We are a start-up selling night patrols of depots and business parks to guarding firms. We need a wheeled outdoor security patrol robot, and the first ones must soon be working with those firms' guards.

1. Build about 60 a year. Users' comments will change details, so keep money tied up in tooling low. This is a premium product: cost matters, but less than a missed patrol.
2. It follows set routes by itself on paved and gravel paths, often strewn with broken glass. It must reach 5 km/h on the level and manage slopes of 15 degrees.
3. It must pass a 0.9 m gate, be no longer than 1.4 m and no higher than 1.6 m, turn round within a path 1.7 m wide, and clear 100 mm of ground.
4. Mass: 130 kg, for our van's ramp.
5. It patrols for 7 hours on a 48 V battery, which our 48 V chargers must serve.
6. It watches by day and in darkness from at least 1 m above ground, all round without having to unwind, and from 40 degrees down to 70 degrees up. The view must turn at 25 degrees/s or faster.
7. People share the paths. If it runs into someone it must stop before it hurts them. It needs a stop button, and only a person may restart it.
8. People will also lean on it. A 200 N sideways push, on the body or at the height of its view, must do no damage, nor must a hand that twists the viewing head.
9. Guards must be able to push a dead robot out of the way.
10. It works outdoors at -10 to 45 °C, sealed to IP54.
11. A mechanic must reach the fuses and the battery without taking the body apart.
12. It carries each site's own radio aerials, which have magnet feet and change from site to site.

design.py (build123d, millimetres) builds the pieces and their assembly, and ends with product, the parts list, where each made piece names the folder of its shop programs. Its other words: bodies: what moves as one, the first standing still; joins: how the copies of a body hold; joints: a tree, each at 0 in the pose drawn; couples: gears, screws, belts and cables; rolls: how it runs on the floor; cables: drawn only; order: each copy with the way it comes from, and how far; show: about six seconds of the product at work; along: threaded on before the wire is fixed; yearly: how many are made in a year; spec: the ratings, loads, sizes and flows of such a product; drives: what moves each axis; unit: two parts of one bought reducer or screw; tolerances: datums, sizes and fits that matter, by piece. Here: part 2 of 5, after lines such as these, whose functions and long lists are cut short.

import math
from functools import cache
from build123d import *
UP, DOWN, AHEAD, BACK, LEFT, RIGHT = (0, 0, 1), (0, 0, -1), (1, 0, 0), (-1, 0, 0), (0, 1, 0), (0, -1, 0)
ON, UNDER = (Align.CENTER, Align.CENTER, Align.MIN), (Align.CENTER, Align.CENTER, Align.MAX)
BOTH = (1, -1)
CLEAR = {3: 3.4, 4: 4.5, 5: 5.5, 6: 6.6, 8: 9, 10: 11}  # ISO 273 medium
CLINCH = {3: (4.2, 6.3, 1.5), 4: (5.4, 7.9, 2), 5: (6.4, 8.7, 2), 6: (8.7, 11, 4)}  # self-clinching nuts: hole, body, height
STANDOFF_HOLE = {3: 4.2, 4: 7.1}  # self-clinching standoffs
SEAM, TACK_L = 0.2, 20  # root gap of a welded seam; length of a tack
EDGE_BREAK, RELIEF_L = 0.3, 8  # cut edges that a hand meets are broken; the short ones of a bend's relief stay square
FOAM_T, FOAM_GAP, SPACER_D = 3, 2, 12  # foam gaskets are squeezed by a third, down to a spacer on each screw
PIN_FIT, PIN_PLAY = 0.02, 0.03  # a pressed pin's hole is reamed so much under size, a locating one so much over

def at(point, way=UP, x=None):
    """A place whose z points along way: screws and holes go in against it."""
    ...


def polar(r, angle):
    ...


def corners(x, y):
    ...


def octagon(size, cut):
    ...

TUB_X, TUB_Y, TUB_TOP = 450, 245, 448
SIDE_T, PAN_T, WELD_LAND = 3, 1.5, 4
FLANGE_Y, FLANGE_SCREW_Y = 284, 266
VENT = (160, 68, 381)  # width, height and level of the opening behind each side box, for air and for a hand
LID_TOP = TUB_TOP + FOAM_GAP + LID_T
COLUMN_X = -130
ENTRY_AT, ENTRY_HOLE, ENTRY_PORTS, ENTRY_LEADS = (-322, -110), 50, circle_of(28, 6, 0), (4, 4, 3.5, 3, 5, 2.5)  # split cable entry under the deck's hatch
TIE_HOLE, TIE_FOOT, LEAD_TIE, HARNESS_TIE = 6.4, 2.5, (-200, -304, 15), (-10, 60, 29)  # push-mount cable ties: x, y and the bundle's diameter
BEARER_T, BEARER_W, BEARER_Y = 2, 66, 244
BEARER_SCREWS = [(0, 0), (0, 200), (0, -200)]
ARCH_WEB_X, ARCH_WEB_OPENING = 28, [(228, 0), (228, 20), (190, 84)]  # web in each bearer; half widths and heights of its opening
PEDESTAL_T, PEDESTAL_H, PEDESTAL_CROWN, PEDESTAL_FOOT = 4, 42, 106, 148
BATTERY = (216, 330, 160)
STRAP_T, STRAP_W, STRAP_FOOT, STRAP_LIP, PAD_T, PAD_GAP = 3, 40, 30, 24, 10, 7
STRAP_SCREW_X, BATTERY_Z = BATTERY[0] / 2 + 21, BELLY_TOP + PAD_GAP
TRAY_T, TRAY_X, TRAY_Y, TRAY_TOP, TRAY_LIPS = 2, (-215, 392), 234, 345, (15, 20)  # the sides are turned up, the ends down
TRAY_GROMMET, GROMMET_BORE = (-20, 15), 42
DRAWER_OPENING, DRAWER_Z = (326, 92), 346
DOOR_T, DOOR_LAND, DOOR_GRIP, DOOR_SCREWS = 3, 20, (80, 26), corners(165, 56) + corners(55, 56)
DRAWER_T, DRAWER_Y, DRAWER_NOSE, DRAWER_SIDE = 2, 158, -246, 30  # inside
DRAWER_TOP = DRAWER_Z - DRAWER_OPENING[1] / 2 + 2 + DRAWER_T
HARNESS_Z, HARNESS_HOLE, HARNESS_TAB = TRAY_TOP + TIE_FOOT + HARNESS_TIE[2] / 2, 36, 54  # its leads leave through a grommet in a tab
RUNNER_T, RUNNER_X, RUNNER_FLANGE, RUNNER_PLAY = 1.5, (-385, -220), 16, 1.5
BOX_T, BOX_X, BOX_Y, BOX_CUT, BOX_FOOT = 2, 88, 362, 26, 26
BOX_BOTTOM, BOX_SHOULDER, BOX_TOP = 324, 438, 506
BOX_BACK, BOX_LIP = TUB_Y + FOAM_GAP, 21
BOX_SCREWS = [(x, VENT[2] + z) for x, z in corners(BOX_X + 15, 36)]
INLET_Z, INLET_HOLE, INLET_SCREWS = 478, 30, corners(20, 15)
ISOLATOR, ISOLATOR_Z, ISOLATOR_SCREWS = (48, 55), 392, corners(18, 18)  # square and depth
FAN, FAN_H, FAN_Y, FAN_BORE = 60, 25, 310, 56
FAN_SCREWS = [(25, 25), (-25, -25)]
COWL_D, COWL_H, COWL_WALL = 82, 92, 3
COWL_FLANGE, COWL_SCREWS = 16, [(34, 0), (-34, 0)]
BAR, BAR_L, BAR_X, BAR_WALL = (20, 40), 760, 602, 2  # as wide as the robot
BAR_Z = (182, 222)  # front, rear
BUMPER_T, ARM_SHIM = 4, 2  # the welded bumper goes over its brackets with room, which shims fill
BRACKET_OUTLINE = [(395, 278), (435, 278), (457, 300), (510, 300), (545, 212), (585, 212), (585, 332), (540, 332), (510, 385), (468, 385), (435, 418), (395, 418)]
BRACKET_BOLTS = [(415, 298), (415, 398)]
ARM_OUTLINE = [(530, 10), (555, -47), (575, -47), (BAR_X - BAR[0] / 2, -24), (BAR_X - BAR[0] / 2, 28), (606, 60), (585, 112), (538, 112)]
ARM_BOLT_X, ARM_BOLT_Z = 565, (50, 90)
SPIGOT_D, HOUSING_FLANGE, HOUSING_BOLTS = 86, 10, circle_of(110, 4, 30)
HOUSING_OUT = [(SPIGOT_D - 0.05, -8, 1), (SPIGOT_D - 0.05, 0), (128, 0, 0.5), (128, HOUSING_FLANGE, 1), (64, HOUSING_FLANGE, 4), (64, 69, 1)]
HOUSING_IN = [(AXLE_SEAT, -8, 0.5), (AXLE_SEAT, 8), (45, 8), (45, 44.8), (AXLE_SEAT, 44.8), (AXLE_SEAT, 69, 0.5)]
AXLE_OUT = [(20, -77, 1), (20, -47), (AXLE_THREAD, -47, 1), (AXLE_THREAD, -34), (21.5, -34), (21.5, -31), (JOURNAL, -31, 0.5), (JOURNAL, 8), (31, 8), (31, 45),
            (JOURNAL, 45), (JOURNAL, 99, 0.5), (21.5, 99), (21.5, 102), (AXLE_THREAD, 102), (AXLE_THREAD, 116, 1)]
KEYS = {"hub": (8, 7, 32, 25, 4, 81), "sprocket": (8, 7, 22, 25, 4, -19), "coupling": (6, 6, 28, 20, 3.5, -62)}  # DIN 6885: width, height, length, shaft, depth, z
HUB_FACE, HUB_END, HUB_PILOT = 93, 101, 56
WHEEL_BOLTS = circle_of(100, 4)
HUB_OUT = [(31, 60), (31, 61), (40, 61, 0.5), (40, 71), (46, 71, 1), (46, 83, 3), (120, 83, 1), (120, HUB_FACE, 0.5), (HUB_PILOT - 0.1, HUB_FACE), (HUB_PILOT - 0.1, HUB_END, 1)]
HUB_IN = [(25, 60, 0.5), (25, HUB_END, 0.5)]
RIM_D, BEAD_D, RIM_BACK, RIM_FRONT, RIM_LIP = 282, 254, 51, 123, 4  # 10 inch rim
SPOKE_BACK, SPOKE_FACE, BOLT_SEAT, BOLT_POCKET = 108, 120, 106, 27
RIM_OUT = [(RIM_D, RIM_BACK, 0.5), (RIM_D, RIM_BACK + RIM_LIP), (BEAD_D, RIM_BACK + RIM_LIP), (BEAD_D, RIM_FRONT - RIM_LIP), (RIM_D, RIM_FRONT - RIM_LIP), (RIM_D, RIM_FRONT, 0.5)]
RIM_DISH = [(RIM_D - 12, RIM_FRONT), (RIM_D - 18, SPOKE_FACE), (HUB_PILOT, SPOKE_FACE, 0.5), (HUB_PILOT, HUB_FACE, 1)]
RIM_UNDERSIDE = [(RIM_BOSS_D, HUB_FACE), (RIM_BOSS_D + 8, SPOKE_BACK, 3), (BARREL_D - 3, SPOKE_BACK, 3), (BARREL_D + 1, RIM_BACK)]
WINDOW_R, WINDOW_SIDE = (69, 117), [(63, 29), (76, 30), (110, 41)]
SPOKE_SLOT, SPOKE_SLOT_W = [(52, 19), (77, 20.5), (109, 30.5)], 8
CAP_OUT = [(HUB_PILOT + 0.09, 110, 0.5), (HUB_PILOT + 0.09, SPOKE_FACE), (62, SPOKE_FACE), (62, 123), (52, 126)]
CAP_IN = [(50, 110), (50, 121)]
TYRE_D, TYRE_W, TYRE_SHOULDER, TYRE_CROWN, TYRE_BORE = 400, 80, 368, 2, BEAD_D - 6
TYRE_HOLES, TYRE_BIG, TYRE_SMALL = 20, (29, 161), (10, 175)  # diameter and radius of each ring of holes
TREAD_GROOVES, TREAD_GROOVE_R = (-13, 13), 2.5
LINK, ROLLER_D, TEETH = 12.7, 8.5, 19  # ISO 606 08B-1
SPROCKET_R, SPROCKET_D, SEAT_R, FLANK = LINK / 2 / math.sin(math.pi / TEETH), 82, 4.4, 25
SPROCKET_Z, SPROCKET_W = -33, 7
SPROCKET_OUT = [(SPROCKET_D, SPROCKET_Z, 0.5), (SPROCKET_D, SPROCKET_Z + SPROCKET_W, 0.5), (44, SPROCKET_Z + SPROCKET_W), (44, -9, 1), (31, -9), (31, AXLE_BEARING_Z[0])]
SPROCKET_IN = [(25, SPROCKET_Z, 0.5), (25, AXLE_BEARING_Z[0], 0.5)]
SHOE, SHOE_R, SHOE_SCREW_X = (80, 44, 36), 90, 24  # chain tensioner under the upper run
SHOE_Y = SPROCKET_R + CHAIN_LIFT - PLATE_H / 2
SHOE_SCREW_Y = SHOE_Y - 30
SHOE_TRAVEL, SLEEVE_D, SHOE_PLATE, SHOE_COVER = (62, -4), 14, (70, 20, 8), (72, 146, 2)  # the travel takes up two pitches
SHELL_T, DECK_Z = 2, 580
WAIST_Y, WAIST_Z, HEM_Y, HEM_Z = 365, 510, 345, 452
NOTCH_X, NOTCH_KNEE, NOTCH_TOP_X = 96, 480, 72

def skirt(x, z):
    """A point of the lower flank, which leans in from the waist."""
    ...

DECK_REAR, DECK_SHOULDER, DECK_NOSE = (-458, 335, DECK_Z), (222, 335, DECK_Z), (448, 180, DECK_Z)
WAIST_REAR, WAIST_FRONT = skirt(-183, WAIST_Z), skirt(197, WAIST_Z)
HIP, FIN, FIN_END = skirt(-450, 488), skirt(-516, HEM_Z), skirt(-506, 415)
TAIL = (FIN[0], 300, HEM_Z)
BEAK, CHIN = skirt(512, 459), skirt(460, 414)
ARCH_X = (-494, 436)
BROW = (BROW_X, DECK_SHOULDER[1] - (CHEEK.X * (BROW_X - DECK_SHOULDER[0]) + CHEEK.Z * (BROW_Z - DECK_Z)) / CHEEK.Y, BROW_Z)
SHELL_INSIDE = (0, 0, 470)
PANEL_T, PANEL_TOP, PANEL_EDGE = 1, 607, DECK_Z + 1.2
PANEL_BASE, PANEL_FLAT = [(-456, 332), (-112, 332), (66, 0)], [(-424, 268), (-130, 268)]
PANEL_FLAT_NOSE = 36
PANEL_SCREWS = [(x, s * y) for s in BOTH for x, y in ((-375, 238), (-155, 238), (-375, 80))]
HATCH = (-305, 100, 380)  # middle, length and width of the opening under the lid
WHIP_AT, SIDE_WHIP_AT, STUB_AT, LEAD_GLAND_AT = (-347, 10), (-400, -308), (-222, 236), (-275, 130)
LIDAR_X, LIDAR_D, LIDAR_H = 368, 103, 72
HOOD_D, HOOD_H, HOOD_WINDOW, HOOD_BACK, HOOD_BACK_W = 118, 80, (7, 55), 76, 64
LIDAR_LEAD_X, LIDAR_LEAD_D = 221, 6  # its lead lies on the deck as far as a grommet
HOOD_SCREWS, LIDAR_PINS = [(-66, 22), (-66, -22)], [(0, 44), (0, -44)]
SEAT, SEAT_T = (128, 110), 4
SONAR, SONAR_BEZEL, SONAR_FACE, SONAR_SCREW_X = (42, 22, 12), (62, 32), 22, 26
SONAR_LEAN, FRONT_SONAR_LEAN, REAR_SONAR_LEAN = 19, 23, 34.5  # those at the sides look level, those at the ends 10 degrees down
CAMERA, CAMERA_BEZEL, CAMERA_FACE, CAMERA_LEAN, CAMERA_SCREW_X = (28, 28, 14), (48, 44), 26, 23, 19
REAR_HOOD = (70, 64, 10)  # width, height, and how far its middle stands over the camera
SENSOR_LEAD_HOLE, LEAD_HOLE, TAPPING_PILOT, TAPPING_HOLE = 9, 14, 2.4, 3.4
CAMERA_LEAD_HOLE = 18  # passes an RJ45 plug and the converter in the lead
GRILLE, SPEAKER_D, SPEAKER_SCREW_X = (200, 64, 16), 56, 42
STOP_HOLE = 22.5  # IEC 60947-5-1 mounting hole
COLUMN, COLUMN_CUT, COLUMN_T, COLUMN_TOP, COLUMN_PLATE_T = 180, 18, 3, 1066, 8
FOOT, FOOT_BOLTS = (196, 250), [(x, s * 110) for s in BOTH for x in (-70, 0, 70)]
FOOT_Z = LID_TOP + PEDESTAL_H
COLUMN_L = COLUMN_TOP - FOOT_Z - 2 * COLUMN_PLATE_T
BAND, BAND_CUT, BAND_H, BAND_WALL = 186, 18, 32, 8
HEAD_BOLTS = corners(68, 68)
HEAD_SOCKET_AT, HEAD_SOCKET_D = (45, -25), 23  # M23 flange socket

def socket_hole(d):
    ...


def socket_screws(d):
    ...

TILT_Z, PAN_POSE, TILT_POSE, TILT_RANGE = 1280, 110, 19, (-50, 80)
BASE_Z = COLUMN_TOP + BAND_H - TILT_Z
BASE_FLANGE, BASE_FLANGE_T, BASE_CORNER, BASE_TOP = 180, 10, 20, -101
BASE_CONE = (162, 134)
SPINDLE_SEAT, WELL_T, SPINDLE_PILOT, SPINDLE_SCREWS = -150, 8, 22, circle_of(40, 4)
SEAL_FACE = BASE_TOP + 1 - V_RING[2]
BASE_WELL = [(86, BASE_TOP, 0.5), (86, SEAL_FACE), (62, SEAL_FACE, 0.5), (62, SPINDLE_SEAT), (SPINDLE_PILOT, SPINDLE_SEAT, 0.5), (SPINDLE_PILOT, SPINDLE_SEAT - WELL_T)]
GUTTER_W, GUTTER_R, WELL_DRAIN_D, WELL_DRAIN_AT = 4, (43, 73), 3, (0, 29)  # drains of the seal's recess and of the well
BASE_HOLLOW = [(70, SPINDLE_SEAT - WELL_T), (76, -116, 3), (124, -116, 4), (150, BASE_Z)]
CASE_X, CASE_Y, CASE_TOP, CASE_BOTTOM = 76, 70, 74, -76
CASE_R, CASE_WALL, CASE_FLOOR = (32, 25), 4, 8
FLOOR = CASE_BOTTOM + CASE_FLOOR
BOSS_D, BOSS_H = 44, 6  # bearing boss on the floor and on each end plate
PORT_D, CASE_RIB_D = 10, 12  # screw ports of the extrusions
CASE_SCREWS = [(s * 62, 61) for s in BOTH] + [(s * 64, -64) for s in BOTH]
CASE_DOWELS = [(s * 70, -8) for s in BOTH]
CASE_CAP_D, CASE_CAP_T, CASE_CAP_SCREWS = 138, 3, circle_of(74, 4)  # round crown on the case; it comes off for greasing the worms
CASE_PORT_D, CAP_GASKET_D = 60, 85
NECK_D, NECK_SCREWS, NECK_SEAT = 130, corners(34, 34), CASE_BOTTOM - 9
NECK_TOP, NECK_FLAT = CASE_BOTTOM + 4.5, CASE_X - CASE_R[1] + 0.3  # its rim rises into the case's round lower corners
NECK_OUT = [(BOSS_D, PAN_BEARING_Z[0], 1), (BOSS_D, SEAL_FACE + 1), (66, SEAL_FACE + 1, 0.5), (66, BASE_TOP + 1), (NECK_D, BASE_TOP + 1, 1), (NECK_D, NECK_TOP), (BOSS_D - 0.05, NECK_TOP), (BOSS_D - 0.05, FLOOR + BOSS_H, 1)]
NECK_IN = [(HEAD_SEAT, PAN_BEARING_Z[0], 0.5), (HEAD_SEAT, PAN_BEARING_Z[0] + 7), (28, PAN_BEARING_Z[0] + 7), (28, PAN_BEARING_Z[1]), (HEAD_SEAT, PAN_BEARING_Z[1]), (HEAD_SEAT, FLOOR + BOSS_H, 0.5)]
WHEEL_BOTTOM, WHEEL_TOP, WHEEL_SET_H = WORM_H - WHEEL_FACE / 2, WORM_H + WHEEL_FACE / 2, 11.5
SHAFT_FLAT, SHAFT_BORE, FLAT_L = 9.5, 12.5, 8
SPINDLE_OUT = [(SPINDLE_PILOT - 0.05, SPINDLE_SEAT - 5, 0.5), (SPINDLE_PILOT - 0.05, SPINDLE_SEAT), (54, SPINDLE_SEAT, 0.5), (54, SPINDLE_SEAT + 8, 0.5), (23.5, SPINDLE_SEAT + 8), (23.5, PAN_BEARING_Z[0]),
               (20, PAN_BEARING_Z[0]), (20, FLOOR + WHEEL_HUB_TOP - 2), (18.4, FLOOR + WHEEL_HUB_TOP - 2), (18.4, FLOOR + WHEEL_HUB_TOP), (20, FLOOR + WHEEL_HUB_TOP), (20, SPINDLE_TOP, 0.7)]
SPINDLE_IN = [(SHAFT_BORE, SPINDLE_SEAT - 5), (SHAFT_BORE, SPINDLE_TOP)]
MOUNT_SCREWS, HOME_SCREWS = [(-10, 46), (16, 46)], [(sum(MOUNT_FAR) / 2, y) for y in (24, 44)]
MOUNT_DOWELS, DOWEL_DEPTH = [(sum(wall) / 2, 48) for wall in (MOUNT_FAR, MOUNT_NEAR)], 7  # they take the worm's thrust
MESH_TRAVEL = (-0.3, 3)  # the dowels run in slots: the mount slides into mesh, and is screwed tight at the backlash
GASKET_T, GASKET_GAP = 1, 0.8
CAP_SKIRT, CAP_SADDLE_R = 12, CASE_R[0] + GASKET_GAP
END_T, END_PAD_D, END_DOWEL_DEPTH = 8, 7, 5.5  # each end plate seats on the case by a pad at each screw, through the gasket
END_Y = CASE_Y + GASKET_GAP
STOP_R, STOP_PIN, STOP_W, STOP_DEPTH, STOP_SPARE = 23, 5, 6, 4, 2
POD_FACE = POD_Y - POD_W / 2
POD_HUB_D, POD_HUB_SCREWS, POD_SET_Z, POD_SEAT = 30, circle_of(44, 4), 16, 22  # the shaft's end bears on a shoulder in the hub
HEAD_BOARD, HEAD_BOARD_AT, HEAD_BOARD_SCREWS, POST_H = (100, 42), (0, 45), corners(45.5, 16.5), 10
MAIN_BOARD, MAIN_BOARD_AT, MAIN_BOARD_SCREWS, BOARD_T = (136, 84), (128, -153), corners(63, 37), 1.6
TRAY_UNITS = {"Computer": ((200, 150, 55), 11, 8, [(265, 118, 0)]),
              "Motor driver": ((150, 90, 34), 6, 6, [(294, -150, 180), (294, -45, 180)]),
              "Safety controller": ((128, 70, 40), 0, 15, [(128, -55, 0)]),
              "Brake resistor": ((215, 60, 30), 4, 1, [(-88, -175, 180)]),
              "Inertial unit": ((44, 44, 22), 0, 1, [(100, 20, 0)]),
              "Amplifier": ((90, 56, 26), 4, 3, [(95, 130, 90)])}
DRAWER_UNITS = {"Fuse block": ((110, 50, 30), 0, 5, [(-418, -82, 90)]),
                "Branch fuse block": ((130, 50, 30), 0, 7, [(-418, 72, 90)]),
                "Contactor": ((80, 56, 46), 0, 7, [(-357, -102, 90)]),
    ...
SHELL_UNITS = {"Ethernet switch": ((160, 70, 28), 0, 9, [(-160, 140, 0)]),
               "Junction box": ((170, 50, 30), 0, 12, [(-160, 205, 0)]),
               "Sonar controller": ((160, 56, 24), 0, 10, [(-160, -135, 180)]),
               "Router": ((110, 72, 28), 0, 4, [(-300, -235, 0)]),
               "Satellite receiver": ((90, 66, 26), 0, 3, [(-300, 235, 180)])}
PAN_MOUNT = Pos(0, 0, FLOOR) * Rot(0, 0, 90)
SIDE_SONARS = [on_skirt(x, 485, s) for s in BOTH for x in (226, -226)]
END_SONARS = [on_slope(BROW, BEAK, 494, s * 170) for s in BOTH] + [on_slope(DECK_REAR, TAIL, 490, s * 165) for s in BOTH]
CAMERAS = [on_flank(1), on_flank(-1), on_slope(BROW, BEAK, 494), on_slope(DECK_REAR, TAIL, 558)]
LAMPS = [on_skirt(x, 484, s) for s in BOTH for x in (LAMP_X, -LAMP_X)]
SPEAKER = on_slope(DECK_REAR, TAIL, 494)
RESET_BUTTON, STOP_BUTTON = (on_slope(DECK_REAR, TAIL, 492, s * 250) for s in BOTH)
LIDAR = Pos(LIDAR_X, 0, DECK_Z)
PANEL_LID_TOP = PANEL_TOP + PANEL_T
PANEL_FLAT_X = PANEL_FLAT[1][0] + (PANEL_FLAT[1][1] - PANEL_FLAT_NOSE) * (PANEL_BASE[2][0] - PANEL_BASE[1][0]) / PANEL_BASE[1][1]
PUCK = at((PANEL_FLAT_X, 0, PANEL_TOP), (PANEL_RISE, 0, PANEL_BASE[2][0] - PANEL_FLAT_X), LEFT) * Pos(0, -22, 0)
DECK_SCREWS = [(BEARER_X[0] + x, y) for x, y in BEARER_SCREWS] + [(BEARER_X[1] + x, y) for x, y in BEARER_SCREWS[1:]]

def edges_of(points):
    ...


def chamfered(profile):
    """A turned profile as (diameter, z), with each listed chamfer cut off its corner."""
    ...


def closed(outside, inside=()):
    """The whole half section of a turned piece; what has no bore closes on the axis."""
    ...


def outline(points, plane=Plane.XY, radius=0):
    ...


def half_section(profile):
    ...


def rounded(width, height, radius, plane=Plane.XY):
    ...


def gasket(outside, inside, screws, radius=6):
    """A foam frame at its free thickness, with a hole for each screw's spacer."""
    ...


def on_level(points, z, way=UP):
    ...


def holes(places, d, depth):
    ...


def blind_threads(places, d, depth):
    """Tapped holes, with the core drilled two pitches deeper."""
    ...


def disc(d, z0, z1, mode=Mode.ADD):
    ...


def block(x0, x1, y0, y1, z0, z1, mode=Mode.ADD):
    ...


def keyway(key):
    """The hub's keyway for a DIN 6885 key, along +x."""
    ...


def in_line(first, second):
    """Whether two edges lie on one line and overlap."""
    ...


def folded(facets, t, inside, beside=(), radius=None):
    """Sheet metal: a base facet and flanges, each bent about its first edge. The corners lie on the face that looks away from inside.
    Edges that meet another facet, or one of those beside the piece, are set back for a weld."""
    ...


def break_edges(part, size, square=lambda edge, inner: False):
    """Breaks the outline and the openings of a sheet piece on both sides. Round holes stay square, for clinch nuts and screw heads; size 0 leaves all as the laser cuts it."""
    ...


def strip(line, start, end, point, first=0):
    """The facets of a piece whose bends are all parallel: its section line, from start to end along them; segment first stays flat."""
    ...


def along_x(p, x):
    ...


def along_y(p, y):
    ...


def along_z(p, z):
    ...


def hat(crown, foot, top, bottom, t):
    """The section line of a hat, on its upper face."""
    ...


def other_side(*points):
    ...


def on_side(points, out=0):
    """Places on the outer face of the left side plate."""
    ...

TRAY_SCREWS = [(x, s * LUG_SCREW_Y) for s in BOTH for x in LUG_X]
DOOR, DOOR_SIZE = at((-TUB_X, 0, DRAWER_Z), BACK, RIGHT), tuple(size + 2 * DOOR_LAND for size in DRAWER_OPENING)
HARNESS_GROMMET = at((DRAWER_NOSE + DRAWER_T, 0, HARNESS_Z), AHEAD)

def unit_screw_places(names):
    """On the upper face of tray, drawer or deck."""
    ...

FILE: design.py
def make_battery_strap():
    """Its lip reaches down over the battery's end."""
    top, crown = BATTERY[2] + PAD_GAP + STRAP_T, BATTERY[0] / 2 + STRAP_T + 1
    end, legs = STRAP_W / 2 + 2 * STRAP_T, strip(hat(crown, crown + STRAP_FOOT, top, 0, STRAP_T), -STRAP_W / 2, STRAP_W / 2, along_y, 2)[1:]
    roof, lip = [(-crown, -STRAP_W / 2, top), (-crown, end, top), (crown, end, top), (crown, -STRAP_W / 2, top)], strip([(end, top), (end, top - STRAP_LIP)], 12 - crown, crown - 12, along_x)
    with BuildPart() as part:
        add(folded([roof, *legs, *lip], STRAP_T, (0, 0, 0)))
        holes(on_level([(s * STRAP_SCREW_X, 0) for s in BOTH], STRAP_T), 7.5, STRAP_T)
    return part.part


def make_battery_pad():
    """Squeezed by 30%, it presses the battery up against its strap."""
    with BuildPart() as part:
        extrude(rounded(BATTERY[0] - 16, STRAP_W - 4, 4), PAD_T)
    return part.part


MAIN_BOARD_HOLES = [(MAIN_BOARD_AT[0] + x, MAIN_BOARD_AT[1] + y) for x, y in MAIN_BOARD_SCREWS]


def make_electronics_tray():
    (rear, front), (up, down), relief = TRAY_X, TRAY_LIPS, 12
    deck = [(x, s * TRAY_Y, TRAY_TOP) for x, s in ((front, 1), (rear, 1), (rear, -1), (front, -1))]
    sides = [strip([(s * TRAY_Y, TRAY_TOP), (s * TRAY_Y, TRAY_TOP + up)], rear + relief, front - relief, along_x)[0] for s in BOTH]
    ends = [strip([(x, TRAY_TOP), (x, TRAY_TOP - down)], relief - TRAY_Y, TRAY_Y - relief, along_y)[0] for x in TRAY_X]
    with BuildPart() as part:
        add(folded([deck, *sides, *ends], TRAY_T, (0, 0, 0)))
        holes(on_level(TRAY_SCREWS, TRAY_TOP), 7.5, TRAY_T)
        holes(unit_screw_places(TRAY_UNITS), CLINCH[4][0], TRAY_T)
        holes(on_level(MAIN_BOARD_HOLES, TRAY_TOP), CLINCH[3][0], TRAY_T)
        holes(on_level([TRAY_GROMMET], TRAY_TOP), ENTRY_HOLE, TRAY_T)
        holes(on_level([HARNESS_TIE[:2]], TRAY_TOP), TIE_HOLE, TRAY_T)
    return part.part


def make_power_drawer():
    """Carries fuses, contactor, chopper and converters, and comes out under the shell's tail."""
    rear, top, lead_in = -TUB_X - FOAM_GAP, DRAWER_TOP + DRAWER_SIDE, 10
    deck = [(x, s * DRAWER_Y, DRAWER_TOP) for x, s in ((DRAWER_NOSE, 1), (rear, 1), (rear, -1), (DRAWER_NOSE, -1))]
    side = [(rear, DRAWER_TOP), (DRAWER_NOSE - lead_in, DRAWER_TOP), (DRAWER_NOSE - lead_in, top - lead_in), (DRAWER_NOSE - 2 * lead_in, top), (rear, top)]
    tab = strip([(DRAWER_NOSE, DRAWER_TOP), (DRAWER_NOSE, HARNESS_Z + HARNESS_TAB / 2)], -HARNESS_TAB / 2, HARNESS_TAB / 2, along_y)
    with BuildPart() as part:
        add(folded([deck, *[[along_y(p, s * DRAWER_Y) for p in side] for s in BOTH], *tab], DRAWER_T, (rear, 0, 0)))
        holes([HARNESS_GROMMET], HARNESS_HOLE, DRAWER_T)
        holes(unit_screw_places(DRAWER_UNITS), 4, DRAWER_T)
    return part.part


def make_drawer_front(edge_break=EDGE_BREAK):
    """Its grip hangs below the tub's knee, where fingers get behind it."""
    with BuildPart() as part:
        with BuildSketch():
            RectangleRounded(*DOOR_SIZE, 6)
            with Locations((0, -DOOR_SIZE[1] / 2)):
                RectangleRounded(DOOR_GRIP[0], 2 * DOOR_GRIP[1], 10)
        extrude(amount=DOOR_T)
        holes(on_level(DOOR_SCREWS, DOOR_T), 7, DOOR_T)
        break_edges(part, edge_break)
    return part.part


def make_drawer_gasket():
    return gasket(DOOR_SIZE, DRAWER_OPENING, DOOR_SCREWS)


RUNNER_H = DRAWER_T + DRAWER_SIDE + RUNNER_PLAY + 2 * RUNNER_T


def make_drawer_runner():
    """A channel round the drawer's side, on two legs that are welded to a side plate; its middle is z = 0."""
    y, z, relief, leg = DRAWER_Y + DRAWER_T + RUNNER_PLAY + RUNNER_T, RUNNER_H / 2, 14, RUNNER_H / 2 - 2 * RUNNER_T
    web = strip([(y, -z), (y, z)], *RUNNER_X, along_x)
    flanges = [strip([(y, s * z), (y - RUNNER_FLANGE, s * z)], RUNNER_X[0] + relief, RUNNER_X[1] - relief, along_x)[0] for s in BOTH]
    legs = [strip([(x, y), (x, TUB_Y - SIDE_T)], -leg, leg, along_z)[0] for x in RUNNER_X]
    with BuildPart() as part:
        add(folded([*web, *flanges, *legs], RUNNER_T, (0, 0, 0)))
    return part.part


def make_shell_bearer():
    """Carries the shell over the top plate."""
    top = DECK_Z - SHELL_T
    with BuildPart() as part:
        add(folded(strip(hat(BEARER_Y, FLANGE_Y, top, LID_TOP, BEARER_T), -BEARER_W / 2, BEARER_W / 2, along_x, 2), BEARER_T, (0, 0, 0)))
        holes(on_level(BEARER_SCREWS, top), CLINCH[5][0], BEARER_T)
        holes(on_level([(0, s * FLANGE_SCREW_Y) for s in BOTH], LID_TOP + BEARER_T), 7.5, BEARER_T)
    return part.part


def make_bearer_web():
    """Welded into a bearer, it holds the shell against swaying sideways."""
    side, top, foot = BEARER_Y - BEARER_T, DECK_Z - SHELL_T - BEARER_T, LID_TOP + 2 * BEARER_T
    half = [(y, LID_TOP + z if z else foot) for y, z in ARCH_WEB_OPENING[::-1]] + [(side, foot), (side, top - 3), (side - 3, top)]
    with BuildPart() as part:
        extrude(outline(half + [(-y, z) for y, z in half[::-1]], Plane.YZ.offset(ARCH_WEB_X)), BEARER_T, dir=AHEAD)
    return part.part


def make_pedestal():
    with BuildPart() as part:
        add(folded(strip(hat(PEDESTAL_CROWN, PEDESTAL_FOOT, FOOT_Z, LID_TOP, PEDESTAL_T), -FLANGE_Y, FLANGE_Y, along_y, 2), PEDESTAL_T, (0, 0, 0), radius=5))
        holes(on_level(FOOT_BOLTS, FOOT_Z), CLEAR[8], PEDESTAL_T)
        holes([Pos(0, 0, FOOT_Z)], 60, PEDESTAL_T)
        holes(on_level(corners(COLUMN_X, FLANGE_SCREW_Y), LID_TOP + PEDESTAL_T), 7.5, PEDESTAL_T)
    return part.part


BOX_PLAN = [(BOX_X + BOX_FOOT, BOX_BACK + BOX_T), (BOX_X, BOX_BACK + BOX_T), (BOX_X, BOX_Y - BOX_CUT), (BOX_X - BOX_CUT, BOX_Y)]
INLET, SWITCH = (at((0, BOX_Y, z), LEFT, BACK) for z in (INLET_Z, ISOLATOR_Z))


def side_box(fitting, screws):
    """Shut by its floor and lid; the front rises further, to the shell."""
    line = BOX_PLAN + [(-x, y) for x, y in BOX_PLAN[::-1]]
    low, high = strip(line, BOX_BOTTOM, BOX_SHOULDER, along_z, 3), strip(line, BOX_BOTTOM, BOX_TOP, along_z, 3)
    with BuildPart() as part:
        add(folded([high[k] if k in (0, 1, 4) else low[k] for k in range(7)], BOX_T, (0, FAN_Y, 0)))
        holes(on_side(BOX_SCREWS, FOAM_GAP + BOX_T), 6.5, BOX_T)
        holes([fitting], INLET_HOLE, BOX_T)
        holes([fitting * Pos(*p) for p in screws], CLEAR[3], BOX_T)
    return part.part


def make_switch_box():
    return side_box(SWITCH, ISOLATOR_SCREWS)


def make_socket_box():
    return side_box(INLET, INLET_SCREWS)


def box_end():
    """Fits between a box's walls, with a lip for the gasket; the fan's axis is z."""
    x, knee, back, front = BOX_X - BOX_T, BOX_Y - BOX_CUT - FAN_Y - BOX_T * math.tan(math.radians(22.5)), BOX_BACK - FAN_Y, BOX_Y - BOX_T - FAN_Y
    nose = x - (front - knee)
    half = [(x, back), (x, knee - 1), (x - 1, knee + 1), (nose + 1, front - 1), (nose - 1, front)]
    plan = [along_z(p, 0) for p in half + [(-a, b) for a, b in half[::-1]]]
    return folded([plan, *strip([(back, 0), (back, BOX_LIP)], -x, x, along_x)], BOX_T, (0, 0, BOX_LIP))


def make_side_box_floor():
    with BuildPart() as part:
        add(box_end())
        holes([Pos(0, 0, BOX_T)], FAN_BORE, BOX_T)
        holes(on_level(FAN_SCREWS, BOX_T), CLEAR[4], BOX_T)
        holes(on_level(COWL_SCREWS, BOX_T), CLINCH[3][0], BOX_T)
    return part.part


def make_side_box_lid():
    return box_end()


def make_box_gasket():
    return gasket((2 * (BOX_X + BOX_FOOT), BOX_SHOULDER - BOX_BOTTOM - 4 * BOX_T), (VENT[0] + 4, VENT[1] + 4), [(x, z - VENT[2]) for x, z in BOX_SCREWS])


def make_air_cowl():
    """Hangs under a side box and holds its filter; the slots face the tub, away from rain."""
    r = COWL_D / 2
    with BuildPart() as part:
        disc(COWL_D, r - COWL_H, 0)
        with Locations((0, 0, r - COWL_H)):
            Sphere(r)
            Sphere(r - COWL_WALL, mode=Mode.SUBTRACT)
        disc(COWL_D - 2 * COWL_WALL, r - COWL_H, -COWL_FLANGE, Mode.SUBTRACT)
        disc(FAN_BORE, -COWL_FLANGE, 0, Mode.SUBTRACT)
        with Locations(*[(0, -r, -24 - 10 * k) for k in range(4)]):
            Box(44, 26, 6, mode=Mode.SUBTRACT)
        holes(on_level(FAN_SCREWS, 0), 8.2, 3)  # clear of the fan's screws
        holes(on_level(COWL_SCREWS, 0), CLEAR[3], COWL_FLANGE)
        holes(on_level(COWL_SCREWS, -COWL_FLANGE), 6.5, COWL_H)  # the screws go in from below
        holes([at((0, 0, -COWL_H), DOWN)], 5, 2 * COWL_WALL)  # drain
    return part.part


def make_bumper_bracket():
    with BuildPart() as part:
        extrude(outline(BRACKET_OUTLINE, Plane.XZ, 8), BUMPER_T / 2, both=True)
        holes([at((x, BUMPER_T / 2, z), LEFT) for x, z in BRACKET_BOLTS], CLEAR[10], BUMPER_T)
        holes([at((ARM_BOLT_X, BUMPER_T / 2, z), LEFT) for z in {a + b for a in BAR_Z for b in ARM_BOLT_Z}], CLEAR[10], BUMPER_T)
    return part.part


def make_bumper_arm():
    with BuildPart() as part:
        extrude(outline(ARM_OUTLINE, Plane.XZ, 6), BUMPER_T / 2, both=True)
        holes([at((ARM_BOLT_X, BUMPER_T / 2, z), LEFT) for z in ARM_BOLT_Z], CLEAR[10], BUMPER_T)
    return part.part


def make_bumper_bar():
    with BuildPart() as part:
        with BuildSketch(Plane.XZ):
            RectangleRounded(*BAR, 2 * BAR_WALL)
            RectangleRounded(BAR[0] - 2 * BAR_WALL, BAR[1] - 2 * BAR_WALL, BAR_WALL, mode=Mode.SUBTRACT)
        extrude(amount=BAR_L / 2, both=True)
    return part.part


# ---------------------------------------------------------------- Axles, wheels and chains
def make_axle_housing():
    with BuildPart() as part:
        revolve(half_section(closed(HOUSING_OUT, HOUSING_IN)), Axis.Z)
        holes(on_level(HOUSING_BOLTS, HOUSING_FLANGE), CLEAR[8], HOUSING_FLANGE)
    return part.part


def key_place(key):
    *_, shaft, depth, z = KEYS[key]
    return at((shaft / 2 - depth, 0, z), AHEAD, UP)


def make_axle():
    with BuildPart() as part:
        revolve(half_section(closed(AXLE_OUT)), Axis.Z)
        for key, (width, height, length, *_) in KEYS.items():
            with BuildSketch(Plane(key_place(key))):
                SlotOverall(length, width)
            extrude(amount=height, mode=Mode.SUBTRACT)
    return part.part


def make_hub():
    with BuildPart() as part:
        revolve(half_section(closed(HUB_OUT, HUB_IN)), Axis.Z)
        keyway("hub")
        holes(on_level(WHEEL_BOLTS, HUB_FACE), 10, 10)
    return part.part


def sprocket_plan():
    seat = SPROCKET_R + SEAT_R - ROLLER_D / 2
    x, y = polar(SEAT_R, 90 + FLANK)
    out, wide = polar(6, FLANK)
    with BuildSketch() as sketch:
        Circle(SPROCKET_D / 2)
        with PolarLocations(seat, TEETH):
            Circle(SEAT_R, mode=Mode.SUBTRACT)
            Polygon((x, y), (x, -y), (x + out, -y - wide), (x + out, y + wide), align=None, mode=Mode.SUBTRACT)
    return sketch.sketch


def make_sprocket():
    with BuildPart() as part:
        revolve(half_section(closed(SPROCKET_OUT, SPROCKET_IN)), Axis.Z)
        extrude(sprocket_plan(), -SPROCKET_Z + 1, both=True, mode=Mode.INTERSECT)
        keyway("sprocket")
    return part.part


def shoe_plan():
    with BuildSketch() as sketch:
        with Locations((0, SHOE_R)):
            Circle(SHOE_R)
        Rectangle(SHOE[0], SHOE[1], align=(Align.CENTER, Align.MIN), mode=Mode.INTERSECT)
        fillet(sketch.vertices().filter_by(lambda v: abs(v.X) > 1), 5)
    return sketch.sketch


SHOE_HOLES = [(s * SHOE_SCREW_X, SHOE_Y - SHOE_SCREW_Y) for s in BOTH]


def make_chain_shoe():
    with BuildPart() as part:
        extrude(shoe_plan(), SHOE[2], dir=DOWN)
        holes(on_level(SHOE_HOLES, 0), SLEEVE_D, SHOE[2])
    return part.part


def shoe_plate(size, d):
    with BuildPart() as part:
        extrude(rounded(*size[:2], 5), size[2])
        holes(on_level([(x, 0) for x, _ in SHOE_HOLES], size[2]), d, size[2])
    return part.part


def make_shoe_plate():
    """Tapped, so that the chain is set from outside with one spanner."""
    return shoe_plate(SHOE_PLATE, 8)


def make_shoe_cover():
    """Lies between side plate and shoe, and covers the slots at every setting."""
    return shoe_plate(SHOE_COVER, CLEAR[8])


def rim_windows(plane):
    """The four openings between the spokes."""
    side = [polar(WINDOW_R[0], math.degrees(math.atan2(*WINDOW_SIDE[0][::-1]))), WINDOW_SIDE[1], polar(WINDOW_R[1], math.degrees(math.atan2(*WINDOW_SIDE[2][::-1])))]
    with BuildSketch() as window:
        with BuildLine():
            Polyline(*side)
            ThreePointArc(side[2], polar(WINDOW_R[1], 45), side[2][::-1])
            Polyline(*[p[::-1] for p in side[::-1]])
            ThreePointArc(side[0][::-1], polar(WINDOW_R[0], 45), side[0])
        make_face()
        fillet(window.vertices(), 5)
    with BuildSketch(plane) as sketch:
        with PolarLocations(0, 4):
            add(window.sketch)
    return sketch.sketch


def spoke_slots():
    """They part a thin rib from each side of a spoke."""
    with BuildSketch() as pair:
        for a, b in zip(SPOKE_SLOT, SPOKE_SLOT[1:]):
            SlotCenterPoint(((a[0] + b[0]) / 2, (a[1] + b[1]) / 2), b, SPOKE_SLOT_W)
        mirror(about=Plane.XZ)
    with BuildSketch(Plane.XY.offset(SPOKE_FACE)) as sketch:
        with PolarLocations(0, 4):
            add(pair.sketch)
    return sketch.sketch


def make_rim():
    with BuildPart() as part:
        revolve(half_section(chamfered(RIM_OUT + RIM_DISH + RIM_UNDERSIDE)), Axis.Z)
        extrude(rim_windows(Plane.XY.offset(SPOKE_FACE)), SPOKE_FACE - SPOKE_BACK, dir=DOWN, mode=Mode.SUBTRACT)
        extrude(spoke_slots(), SPOKE_FACE - SPOKE_BACK, dir=DOWN, mode=Mode.SUBTRACT)
        holes(on_level(WHEEL_BOLTS, SPOKE_FACE), BOLT_POCKET, SPOKE_FACE - BOLT_SEAT)
        holes(on_level(WHEEL_BOLTS, BOLT_SEAT), CLEAR[10], BOLT_SEAT - HUB_FACE)
        spokes = part.faces().filter_by(Plane.XY).filter_by_position(Axis.Z, SPOKE_FACE - 0.1, SPOKE_FACE + 0.1)[0]
        chamfer([edge for opening in spokes.inner_wires().sort_by_distance((0, 0, SPOKE_FACE))[1:] for edge in opening.edges()], EDGE_BREAK)  # windows, slots and bolt pockets
    return part.part


def make_hub_cap():
    with BuildPart() as part:
        revolve(half_section(closed(CAP_OUT, CAP_IN)), Axis.Z)
    return part.part


def make_tyre():
    """Airless, and drawn as moulded: it is stretched over the rim's flange with a cone. Its middle plane is z = 0."""
    bead, side, tread = (RIM_FRONT - RIM_BACK) / 2 - RIM_LIP, TYRE_W / 2, TYRE_D / 2
    with BuildPart() as part:
        with BuildSketch(Plane.XZ):
            with BuildLine():
                Polyline((TYRE_BORE / 2, 0), (TYRE_BORE / 2, bead), (RIM_D / 2 + 0.5, bead), (RIM_D / 2 + 3, side - 2), (TYRE_SHOULDER / 2, side - 2))
                ThreePointArc((TYRE_SHOULDER / 2, side - 2), (tread - 7, side - 7), (tread - TYRE_CROWN, side - 18))
                ThreePointArc((tread - TYRE_CROWN, side - 18), (tread, 0), (tread - TYRE_CROWN, 18 - side))
                ThreePointArc((tread - TYRE_CROWN, 18 - side), (tread - 7, 7 - side), (TYRE_SHOULDER / 2, 2 - side))
                Polyline((TYRE_SHOULDER / 2, 2 - side), (RIM_D / 2 + 3, 2 - side), (RIM_D / 2 + 0.5, -bead), (TYRE_BORE / 2, -bead), (TYRE_BORE / 2, 0))
            make_face()
            with Locations(*[(tread, z) for z in TREAD_GROOVES]):
                Circle(TREAD_GROOVE_R, mode=Mode.SUBTRACT)
        revolve(axis=Axis.Z)
        for (d, r), first in ((TYRE_BIG, 0), (TYRE_SMALL, 180 / TYRE_HOLES)):
            with PolarLocations(r, TYRE_HOLES, first):
                Cylinder(d / 2, TYRE_W, mode=Mode.SUBTRACT)
    return part.part


# ---------------------------------------------------------------- Shell
def across(near, far):
    """The facet between two edges that run across the robot."""
    return [near, *other_side(near, far), far]


TOP_FACETS = [[DECK_REAR, DECK_SHOULDER, DECK_NOSE, *other_side(DECK_NOSE, DECK_SHOULDER, DECK_REAR)], across(DECK_NOSE, BROW), across(BROW, BEAK), across(BEAK, CHIN),
              [DECK_SHOULDER, DECK_NOSE, BROW, BEAK], other_side(DECK_SHOULDER, DECK_NOSE, BROW, BEAK)]
TAIL_FACETS = [across(DECK_REAR, TAIL), across(FIN, FIN_END), [DECK_REAR, TAIL, HIP], other_side(DECK_REAR, TAIL, HIP)]
FLANK_FACETS = [[DECK_REAR, DECK_SHOULDER, WAIST_FRONT, WAIST_REAR], [DECK_SHOULDER, WAIST_FRONT, BEAK], [DECK_REAR, WAIST_REAR, HIP],
                [WAIST_FRONT, BEAK, CHIN, skirt(ARCH_X[1] + 4, CHIN[2] + 14), skirt(ARCH_X[1], HEM_Z), skirt(NOTCH_X, HEM_Z), skirt(NOTCH_X - 6, NOTCH_KNEE), skirt(NOTCH_TOP_X, WAIST_Z)],
                [WAIST_REAR, HIP, FIN, FIN_END, skirt(ARCH_X[0] + 4, FIN_END[2]), skirt(ARCH_X[0], HEM_Z), skirt(-NOTCH_X, HEM_Z), skirt(6 - NOTCH_X, NOTCH_KNEE), skirt(-NOTCH_TOP_X, WAIST_Z)],
                [HIP, FIN, TAIL]]
BOTH_FLANKS = FLANK_FACETS + [other_side(*facet) for facet in FLANK_FACETS]


@cache
def shell_seams():
    sides = [side for facet in TOP_FACETS + TAIL_FACETS + BOTH_FLANKS for side in edges_of([Vector(p) for p in facet])]
    return [Edge.make_line(*min(a, b, key=lambda side: (side[1] - side[0]).length)) for k, a in enumerate(sides) for b in sides[:k] if in_line(a, b)]


def weld_root(edge, inner):
    """The inner edges of the shell's seams stay square, and meet; so do both edges of a seam that one tack closes."""
    return (inner or edge.length < TACK_L) and any(seam.distance_to(edge @ 0.5) < 3 * SHELL_T for seam in shell_seams())


def bezel_screws(places, x):
    return [place * Pos(s * x, 0, 0) for place in places for s in BOTH]


def sensor_holes(sonars, camera):
    """For the leads and the bezels' screws."""
    holes(sonars, SENSOR_LEAD_HOLE, SHELL_T + 1)
    holes([camera], CAMERA_LEAD_HOLE, SHELL_T + 1)
    holes(bezel_screws(sonars, SONAR_SCREW_X) + bezel_screws([camera], CAMERA_SCREW_X), TAPPING_HOLE, SHELL_T + 1)


def column_opening(z):
    return outline([(COLUMN_X + x, y) for x, y in octagon(COLUMN + 3, COLUMN_CUT + 0.5)], Plane.XY.offset(z), 3)


def hatch_opening(z):
    return rounded(HATCH[1], HATCH[2], 15, Plane((HATCH[0], 0, z)))

def make_shell_top(edge_break=EDGE_BREAK):
    with BuildPart() as part:
        add(folded(TOP_FACETS, SHELL_T, SHELL_INSIDE, BOTH_FLANKS + TAIL_FACETS))
        extrude(column_opening(DECK_Z), SHELL_T, dir=DOWN, mode=Mode.SUBTRACT)
        extrude(hatch_opening(DECK_Z), SHELL_T, dir=DOWN, mode=Mode.SUBTRACT)
        holes(on_level(DECK_SCREWS, DECK_Z), 6.5, SHELL_T)
        holes(on_level(PANEL_SCREWS, DECK_Z), STANDOFF_HOLE[4], SHELL_T)
        holes(unit_screw_places(SHELL_UNITS), CLEAR[4], SHELL_T)
        holes([LIDAR], 7, SHELL_T)
        holes([LIDAR * Pos(*p) for p in LIDAR_PINS], 4.4, SHELL_T)
        holes([Pos(x, 0, DECK_Z) for x in (LIDAR_LEAD_X, PUCK.position.X)], LEAD_HOLE, SHELL_T)
        holes([LIDAR * Pos(*p) for p in HOOD_SCREWS], TAPPING_HOLE, SHELL_T)
        sensor_holes(END_SONARS[:2], CAMERAS[2])
        break_edges(part, edge_break, weld_root)
    return part.part


def make_shell_tail(edge_break=EDGE_BREAK):
    with BuildPart() as part:
        add(folded(TAIL_FACETS, SHELL_T, SHELL_INSIDE, BOTH_FLANKS + TOP_FACETS))
        sensor_holes(END_SONARS[2:], CAMERAS[3])
        holes(bezel_screws([SPEAKER], SPEAKER_SCREW_X), TAPPING_HOLE, SHELL_T + 1)
        holes([SPEAKER], SPEAKER_D - 6, SHELL_T + 1)
        holes([STOP_BUTTON, RESET_BUTTON], STOP_HOLE, SHELL_T + 1)
        break_edges(part, edge_break, weld_root)
    return part.part


def make_shell_flank_left(edge_break=EDGE_BREAK):
    with BuildPart() as part:
        add(folded(FLANK_FACETS, SHELL_T, SHELL_INSIDE, TOP_FACETS + TAIL_FACETS))
        sensor_holes(SIDE_SONARS[:2], CAMERAS[0])
        holes(LAMPS[:2], SENSOR_LEAD_HOLE, SHELL_T + 1)
        break_edges(part, edge_break, weld_root)
    return part.part


def make_shell_flank_right(edge_break=EDGE_BREAK):
    with BuildPart() as part:
        add(mirror(make_shell_flank_left(edge_break), Plane.XZ, mode=Mode.PRIVATE))
    return part.part


PLATEAU = [*PANEL_FLAT, (PANEL_FLAT_X, PANEL_FLAT_NOSE)]


def sloping(edge):
    return edge.bounding_box().size.Z > PANEL_T


def make_rear_panel(edge_break=EDGE_BREAK):
    top, base = [(x, y, PANEL_TOP) for x, y in PLATEAU], [(x, y, PANEL_EDGE) for x, y in PANEL_BASE]
    slopes = [[top[k], top[k + 1], base[k + 1], base[k]] for k in (0, 1)]
    facets = [top + other_side(*top[::-1]), across(top[0], base[0]), *slopes, *[other_side(*slope) for slope in slopes], [top[2], *other_side(top[2]), base[2]]]
    with BuildPart() as part:
        add(folded(facets, PANEL_T, SHELL_INSIDE))
        extrude(column_opening(PANEL_TOP), PANEL_T, dir=DOWN, mode=Mode.SUBTRACT)
        extrude(hatch_opening(PANEL_TOP), PANEL_T, dir=DOWN, mode=Mode.SUBTRACT)
        holes(on_level(PANEL_SCREWS, PANEL_TOP), 5.5, PANEL_T)
        holes([PUCK], SENSOR_LEAD_HOLE, PANEL_T + 1)
        hips = [(face, edge) for face in part.faces().filter_by(GeomType.PLANE) if face.normal_at().Z > 0.7 for edge in face.edges() if sloping(edge) and edge.length > RELIEF_L and not edge.is_closed]
        break_edges(part, edge_break, lambda edge, inner: sloping(edge))
        for face, edge in hips if edge_break else ():  # outside only: the vee at each corner takes the filler
            with BuildSketch(Plane(edge @ 0.5, x_dir=face.normal_at(), z_dir=edge % 0.5)):
                RegularPolygon(edge_break, 4)
            extrude(amount=edge.length / 2 - PANEL_T, both=True, mode=Mode.SUBTRACT)
    return part.part


def make_panel_lid(edge_break=EDGE_BREAK):
    edge = [(x + a, y - 4) for (x, y), a in zip(PLATEAU, (4, -3, -5))]
    with BuildPart() as part:
        extrude(outline(edge + [(x, -y) for x, y in edge[::-1]], Plane.XY.offset(PANEL_TOP), 4), PANEL_T, dir=UP)
        extrude(column_opening(PANEL_TOP), PANEL_T, dir=UP, mode=Mode.SUBTRACT)
        holes(on_level(PANEL_SCREWS, PANEL_LID_TOP), 5.5, PANEL_T)
        holes(on_level([LEAD_GLAND_AT], PANEL_LID_TOP), LEAD_HOLE, PANEL_T)
        break_edges(part, edge_break)
    return part.part


def sensor_seat(lean, face):
    """Where a sensor's face lies in its bezel, which aims it."""
    return Rot(lean, 0, 0) * Pos(0, 0, face)


def bezel(size, sensor, lean, face, screw_x, lead, rise=0):
    seat = sensor_seat(lean, face)
    with BuildPart() as part:
        extrude(rounded(*size, 6, Plane(seat * Pos(0, rise))), -70)
        chamfer(part.faces().sort_by(Axis(seat))[-1].edges(), 2)
        split(bisect_by=Plane.XY)
        extrude(rounded(sensor[0] + 0.3, sensor[1] + 0.3, 3, Plane(seat)), -sensor[2], mode=Mode.SUBTRACT)
        holes([seat], lead, face + 10)
        holes(on_level([(s * screw_x, 0) for s in BOTH], 0, DOWN), TAPPING_PILOT, 10)
    return part.part


def make_sonar_bezel():
    return bezel(SONAR_BEZEL, SONAR, SONAR_LEAN, SONAR_FACE, SONAR_SCREW_X, SENSOR_LEAD_HOLE)


def make_front_sonar_bezel():
    return bezel(SONAR_BEZEL, SONAR, FRONT_SONAR_LEAN, SONAR_FACE, SONAR_SCREW_X, SENSOR_LEAD_HOLE)


def make_rear_sonar_bezel():
    return bezel(SONAR_BEZEL, SONAR, REAR_SONAR_LEAN, SONAR_FACE, SONAR_SCREW_X, SENSOR_LEAD_HOLE)


def make_camera_bezel():
    return bezel(CAMERA_BEZEL, CAMERA, CAMERA_LEAN, CAMERA_FACE, CAMERA_SCREW_X, CAMERA_LEAD_HOLE)


def make_rear_camera_hood():
    with BuildPart() as part:
        add(bezel(REAR_HOOD[:2], CAMERA, CAMERA_LEAN, CAMERA_FACE, CAMERA_SCREW_X, CAMERA_LEAD_HOLE, REAR_HOOD[2]))
        split(bisect_by=Plane(CAMERAS[3].inverse() * at(DECK_REAR, BACK)))
    return part.part


def make_speaker_grille():
    with BuildPart() as part:
        extrude(rounded(*GRILLE[:2], 8), GRILLE[2])
        chamfer(part.faces().sort_by(Axis.Z)[-1].edges(), 2)
        extrude(rounded(GRILLE[0] - 6, GRILLE[1] - 6, 5), GRILLE[2] - 3, mode=Mode.SUBTRACT)
        with Locations(*[(s * SPEAKER_SCREW_X, 0) for s in BOTH]):
            Cylinder(5, GRILLE[2] - 3, align=ON)
        holes(on_level([(s * SPEAKER_SCREW_X, 0) for s in BOTH], 0, DOWN), TAPPING_PILOT, 10)
        with BuildSketch(Plane.XY.offset(GRILLE[2])):
            with GridLocations(1, 8, 1, 6):
                SlotOverall(66, 3)
            with GridLocations(140, 8, 2, 6):
                SlotOverall(38, 3)
        extrude(amount=-3, mode=Mode.SUBTRACT)
    return part.part


def make_lidar_hood():
    with BuildPart() as part:
        disc(HOOD_D, 0, HOOD_H)
        fillet(part.edges().sort_by(Axis.Z)[-1], 5)
        disc(HOOD_D + 2, *HOOD_WINDOW, Mode.SUBTRACT)
        extrude(rounded(36, HOOD_BACK_W, 6, Plane((18 - HOOD_BACK, 0, 0))), HOOD_H - 2)
        disc(LIDAR_D + 1.5, 0, LIDAR_H + 3, Mode.SUBTRACT)
        block(3 - HOOD_BACK, 0, -12, 12, 0, LIDAR_H, Mode.SUBTRACT)  # room for the lead
        block(-HOOD_BACK, 0, -LIDAR_LEAD_D / 2 - 1, LIDAR_LEAD_D / 2 + 1, 0, 2 * LIDAR_LEAD_D, Mode.SUBTRACT)
        holes(on_level(HOOD_SCREWS, 0, DOWN), TAPPING_PILOT, 12)
    return part.part


def make_lidar_seat():
    with BuildPart() as part:
        extrude(rounded(*SEAT, 10, Plane((-14, 0, 0))), -SEAT_T)
        holes([Location()], 7, SEAT_T)
        holes(on_level(LIDAR_PINS, 0), 4.4, SEAT_T)
        holes(on_level(HOOD_SCREWS, 0), 4, SEAT_T)
    return part.part


# ---------------------------------------------------------------- Column
def make_column_half():
    line = [(COLUMN / 2, 0), *octagon(COLUMN, COLUMN_CUT)[:4], (-COLUMN / 2, 0)]
    with BuildPart() as part:
        add(folded(strip(line, 0, COLUMN_L, along_z, 2), COLUMN_T, (0, 0, 0), radius=4))
    return part.part


def make_column_foot():
    with BuildPart() as part:
        extrude(rounded(*FOOT, 12), COLUMN_PLATE_T)
        extrude(rounded(130, 130, 30), COLUMN_PLATE_T, mode=Mode.SUBTRACT)
        holes(on_level(FOOT_BOLTS, COLUMN_PLATE_T), CLEAR[8], COLUMN_PLATE_T)
    return part.part


HEAD_SOCKET_HOLES = [(HEAD_SOCKET_AT[0] + x, HEAD_SOCKET_AT[1] + y) for x, y in socket_screws(HEAD_SOCKET_D)]


def make_column_top():
    with BuildPart() as part:
        extrude(outline(octagon(COLUMN, COLUMN_CUT), radius=7), COLUMN_PLATE_T, dir=DOWN)
        extrude(rounded(90, 120, 20, Plane((-25, 0, 0))), -COLUMN_PLATE_T, mode=Mode.SUBTRACT)
        holes([Pos(*HEAD_SOCKET_AT)], socket_hole(HEAD_SOCKET_D), COLUMN_PLATE_T)
        holes(on_level(HEAD_SOCKET_HOLES, 0), 3, COLUMN_PLATE_T)
        holes(on_level(HEAD_BOLTS, 0), 6, COLUMN_PLATE_T)
    return part.part


def band_plan():
    with BuildSketch() as sketch:
        add(outline(octagon(BAND, BAND_CUT), radius=10))
        add(outline(octagon(BAND - 2 * BAND_WALL, 52), radius=14), mode=Mode.SUBTRACT)
    return sketch.sketch


def make_column_band():
    with BuildPart() as part:
        extrude(band_plan(), BAND_H, dir=UP)
        holes(on_level(HEAD_BOLTS, BAND_H), CLEAR[6], BAND_H)
    return part.part


# ---------------------------------------------------------------- Head
SPINDLE_HOLES = [(Rot(0, 0, PAN_POSE + 90) * Pos(*p)).position for p in SPINDLE_SCREWS]
PAN_MOUNT_SCREWS = [(-y, x) for x, y in MOUNT_SCREWS]


def make_head_base():
    shoulder = BASE_Z + BASE_FLANGE_T
    with BuildPart() as part:
        extrude(rounded(BASE_FLANGE, BASE_FLANGE, BASE_CORNER, Plane.XY.offset(BASE_Z)), BASE_FLANGE_T, taper=2)
        revolve(half_section(chamfered([(0, shoulder), (BASE_CONE[0] + 6, shoulder), (BASE_CONE[0], shoulder + 3), (BASE_CONE[1], BASE_TOP), (0, BASE_TOP)])), Axis.Z)
        revolve(half_section(chamfered([(0, BASE_TOP + 1), (BASE_WELL[0][0] + 1, BASE_TOP + 1), (BASE_WELL[0][0] + 1, BASE_TOP), (BASE_WELL[0][0], BASE_TOP - 0.5), *BASE_WELL[1:], *BASE_HOLLOW, (0, BASE_Z)])), Axis.Z, mode=Mode.SUBTRACT)
        holes(on_level(HEAD_BOLTS, shoulder), CLEAR[6], BASE_FLANGE_T)
        holes([Pos(p.X, p.Y, SPINDLE_SEAT) for p in SPINDLE_HOLES], CLEAR[5], WELL_T)
        holes([Pos(*WELL_DRAIN_AT, SPINDLE_SEAT)], WELL_DRAIN_D, WELL_T)
        with BuildSketch(Plane.XY.offset(BASE_TOP)):
            SlotCenterPoint((0, sum(GUTTER_R) / 2), (0, GUTTER_R[1]), GUTTER_W)
        extrude(amount=SEAL_FACE - 0.5 - BASE_TOP, mode=Mode.SUBTRACT)
    return part.part


def flats(heights):
    """A pair of flats across x for the set screws of each hub."""
    with Locations(*[(s * (SHAFT_FLAT + 1), 0, z) for z in heights for s in BOTH]):
        Box(2, 12, FLAT_L, mode=Mode.SUBTRACT)


SPINDLE_FLATS = [FLOOR + WHEEL_SET_H]
TILT_FLATS = [-POD_FACE - POD_SET_Z, WHEEL_SET_H - END_Y, POD_FACE + POD_SET_Z]


def make_pan_spindle():
    with BuildPart() as part:
        revolve(half_section(closed(SPINDLE_OUT, SPINDLE_IN)), Axis.Z)
        flats(SPINDLE_FLATS)
        holes(on_level(SPINDLE_SCREWS, SPINDLE_SEAT, DOWN), 5, 8)
    return part.part


def make_neck():
    with BuildPart() as saddle:
        with BuildSketch(Plane.XZ):
            with Locations((0, CASE_BOTTOM)):
                RectangleRounded(2 * (NECK_FLAT + CASE_R[1]), CASE_TOP, CASE_R[1], align=(Align.CENTER, Align.MIN))
        extrude(amount=NECK_D, both=True)
        disc(BOSS_D - 0.05, CASE_BOTTOM, 0, Mode.SUBTRACT)
    with BuildPart() as part:
        revolve(half_section(closed(NECK_OUT, NECK_IN)), Axis.Z)
        add(saddle.part, mode=Mode.SUBTRACT)
        holes(on_level(NECK_SCREWS + PAN_MOUNT_SCREWS, CASE_BOTTOM), CLEAR[5], CASE_BOTTOM - NECK_SEAT)
        holes(on_level(NECK_SCREWS + PAN_MOUNT_SCREWS, NECK_SEAT), 10, NECK_SEAT - BASE_TOP)
    return part.part


def case_outline(wall=0, floor=0):
    with BuildSketch() as sketch:
        Polygon((CASE_X - wall, CASE_TOP - wall), (wall - CASE_X, CASE_TOP - wall), (wall - CASE_X, CASE_BOTTOM + floor), (CASE_X - wall, CASE_BOTTOM + floor), align=None)
        fillet(sketch.vertices().group_by(Axis.Y)[-1], CASE_R[0] - wall)
        fillet(sketch.vertices().group_by(Axis.Y)[0], CASE_R[1] - floor)
    return sketch.sketch


def case_section():
    """Extruded, with a rib along the wall for each screw and dowel."""
    ribs = CASE_SCREWS + CASE_DOWELS
    with BuildSketch() as room:
        add(case_outline(CASE_WALL, CASE_FLOOR))
        with Locations(*ribs):
            Circle(CASE_RIB_D / 2, mode=Mode.SUBTRACT)
        fillet(room.vertices().filter_by(lambda v: any(math.dist((v.X, v.Y), p) < CASE_RIB_D / 2 + 0.01 and abs(v.Y - p[1]) > 0.01 for p in ribs)), 1.5)
    with BuildSketch() as sketch:
        add(case_outline())
        add(room.sketch, mode=Mode.SUBTRACT)
    return sketch.sketch


def case_ends(points):
    return [at((x, s * CASE_Y, z), (0, s, 0)) for s in BOTH for x, z in points]


def mesh_slots(plane=Plane.XY):
    """For the dowels of a worm's mount."""
    with BuildSketch(plane) as sketch:
        with Locations(*[(x, y + sum(MESH_TRAVEL) / 2) for x, y in MOUNT_DOWELS]):
            SlotCenterToCenter(MESH_TRAVEL[1] - MESH_TRAVEL[0], 4 + 2 * PIN_PLAY, rotation=90)
    return sketch.sketch


def make_head_case():
    with BuildPart() as part:
        extrude(Plane.XZ * case_section(), CASE_Y, both=True)
        holes([Pos(0, 0, FLOOR)], BOSS_D, CASE_FLOOR)
        holes(on_level(NECK_SCREWS, FLOOR), 5, CASE_FLOOR)
        holes(on_level(PAN_MOUNT_SCREWS, FLOOR), CLEAR[5], CASE_FLOOR)
        extrude(mesh_slots(Plane(PAN_MOUNT)), CASE_FLOOR, dir=DOWN, mode=Mode.SUBTRACT)
        holes([Pos(0, 0, CASE_TOP)], CASE_PORT_D, CASE_WALL)
        holes(on_level(CASE_CAP_SCREWS, CASE_TOP), 3, CASE_WALL)
        blind_threads(case_ends(CASE_SCREWS), 4, 10)
        holes(case_ends(CASE_DOWELS), 4 - PIN_FIT, 7)
    return part.part


def make_case_gasket():
    with BuildPart() as part:
        extrude(case_section(), GASKET_T, dir=UP)
        holes(on_level(CASE_SCREWS, GASKET_T), END_PAD_D + 0.4, GASKET_T)
        holes(on_level(CASE_DOWELS, GASKET_T), 4.2, GASKET_T)
    return part.part


def make_case_cap():
    """Its skirt follows the case's round shoulders; z = 0 lies on the gasket."""
    with BuildPart() as part:
        disc(CASE_CAP_D, -CAP_SKIRT, CASE_CAP_T)
        chamfer(part.edges().sort_by(Axis.Z)[-1], 1.5)
        with BuildSketch(Plane.XZ):
            RectangleRounded(2 * (CASE_X + GASKET_GAP), 2 * CASE_TOP, CAP_SADDLE_R, align=(Align.CENTER, Align.MAX))
        extrude(amount=CASE_CAP_D, both=True, mode=Mode.SUBTRACT)
        holes(on_level(CASE_CAP_SCREWS, CASE_CAP_T), CLEAR[3], CASE_CAP_T)
    return part.part


def make_case_cap_gasket():
    with BuildPart() as part:
        disc(CAP_GASKET_D, 0, GASKET_T)
        disc(CASE_PORT_D, 0, GASKET_T, Mode.SUBTRACT)
        holes(on_level(CASE_CAP_SCREWS, GASKET_T), 3.2, GASKET_T)
    return part.part


def stop_angles(side):
    """Where the stop groove ends, a little past the tilt range; side is 1 for the left end plate and -1 for the right."""
    return sorted(90 + side * tilt for tilt in (TILT_RANGE[0] - STOP_SPARE, TILT_RANGE[1] + STOP_SPARE))


def stop_groove(side):
    """The pod's stop pin runs in it."""
    first, last = stop_angles(side)
    with BuildSketch(Plane.XY.offset(-END_T)) as sketch:
        with BuildLine():
            arc = CenterArc((0, 0), STOP_R, first, last - first)
        SlotArc(arc, STOP_W)
    return sketch.sketch


HEAD_BOARD_HOLES = [(HEAD_BOARD_AT[0] + x, HEAD_BOARD_AT[1] + y) for x, y in HEAD_BOARD_SCREWS]
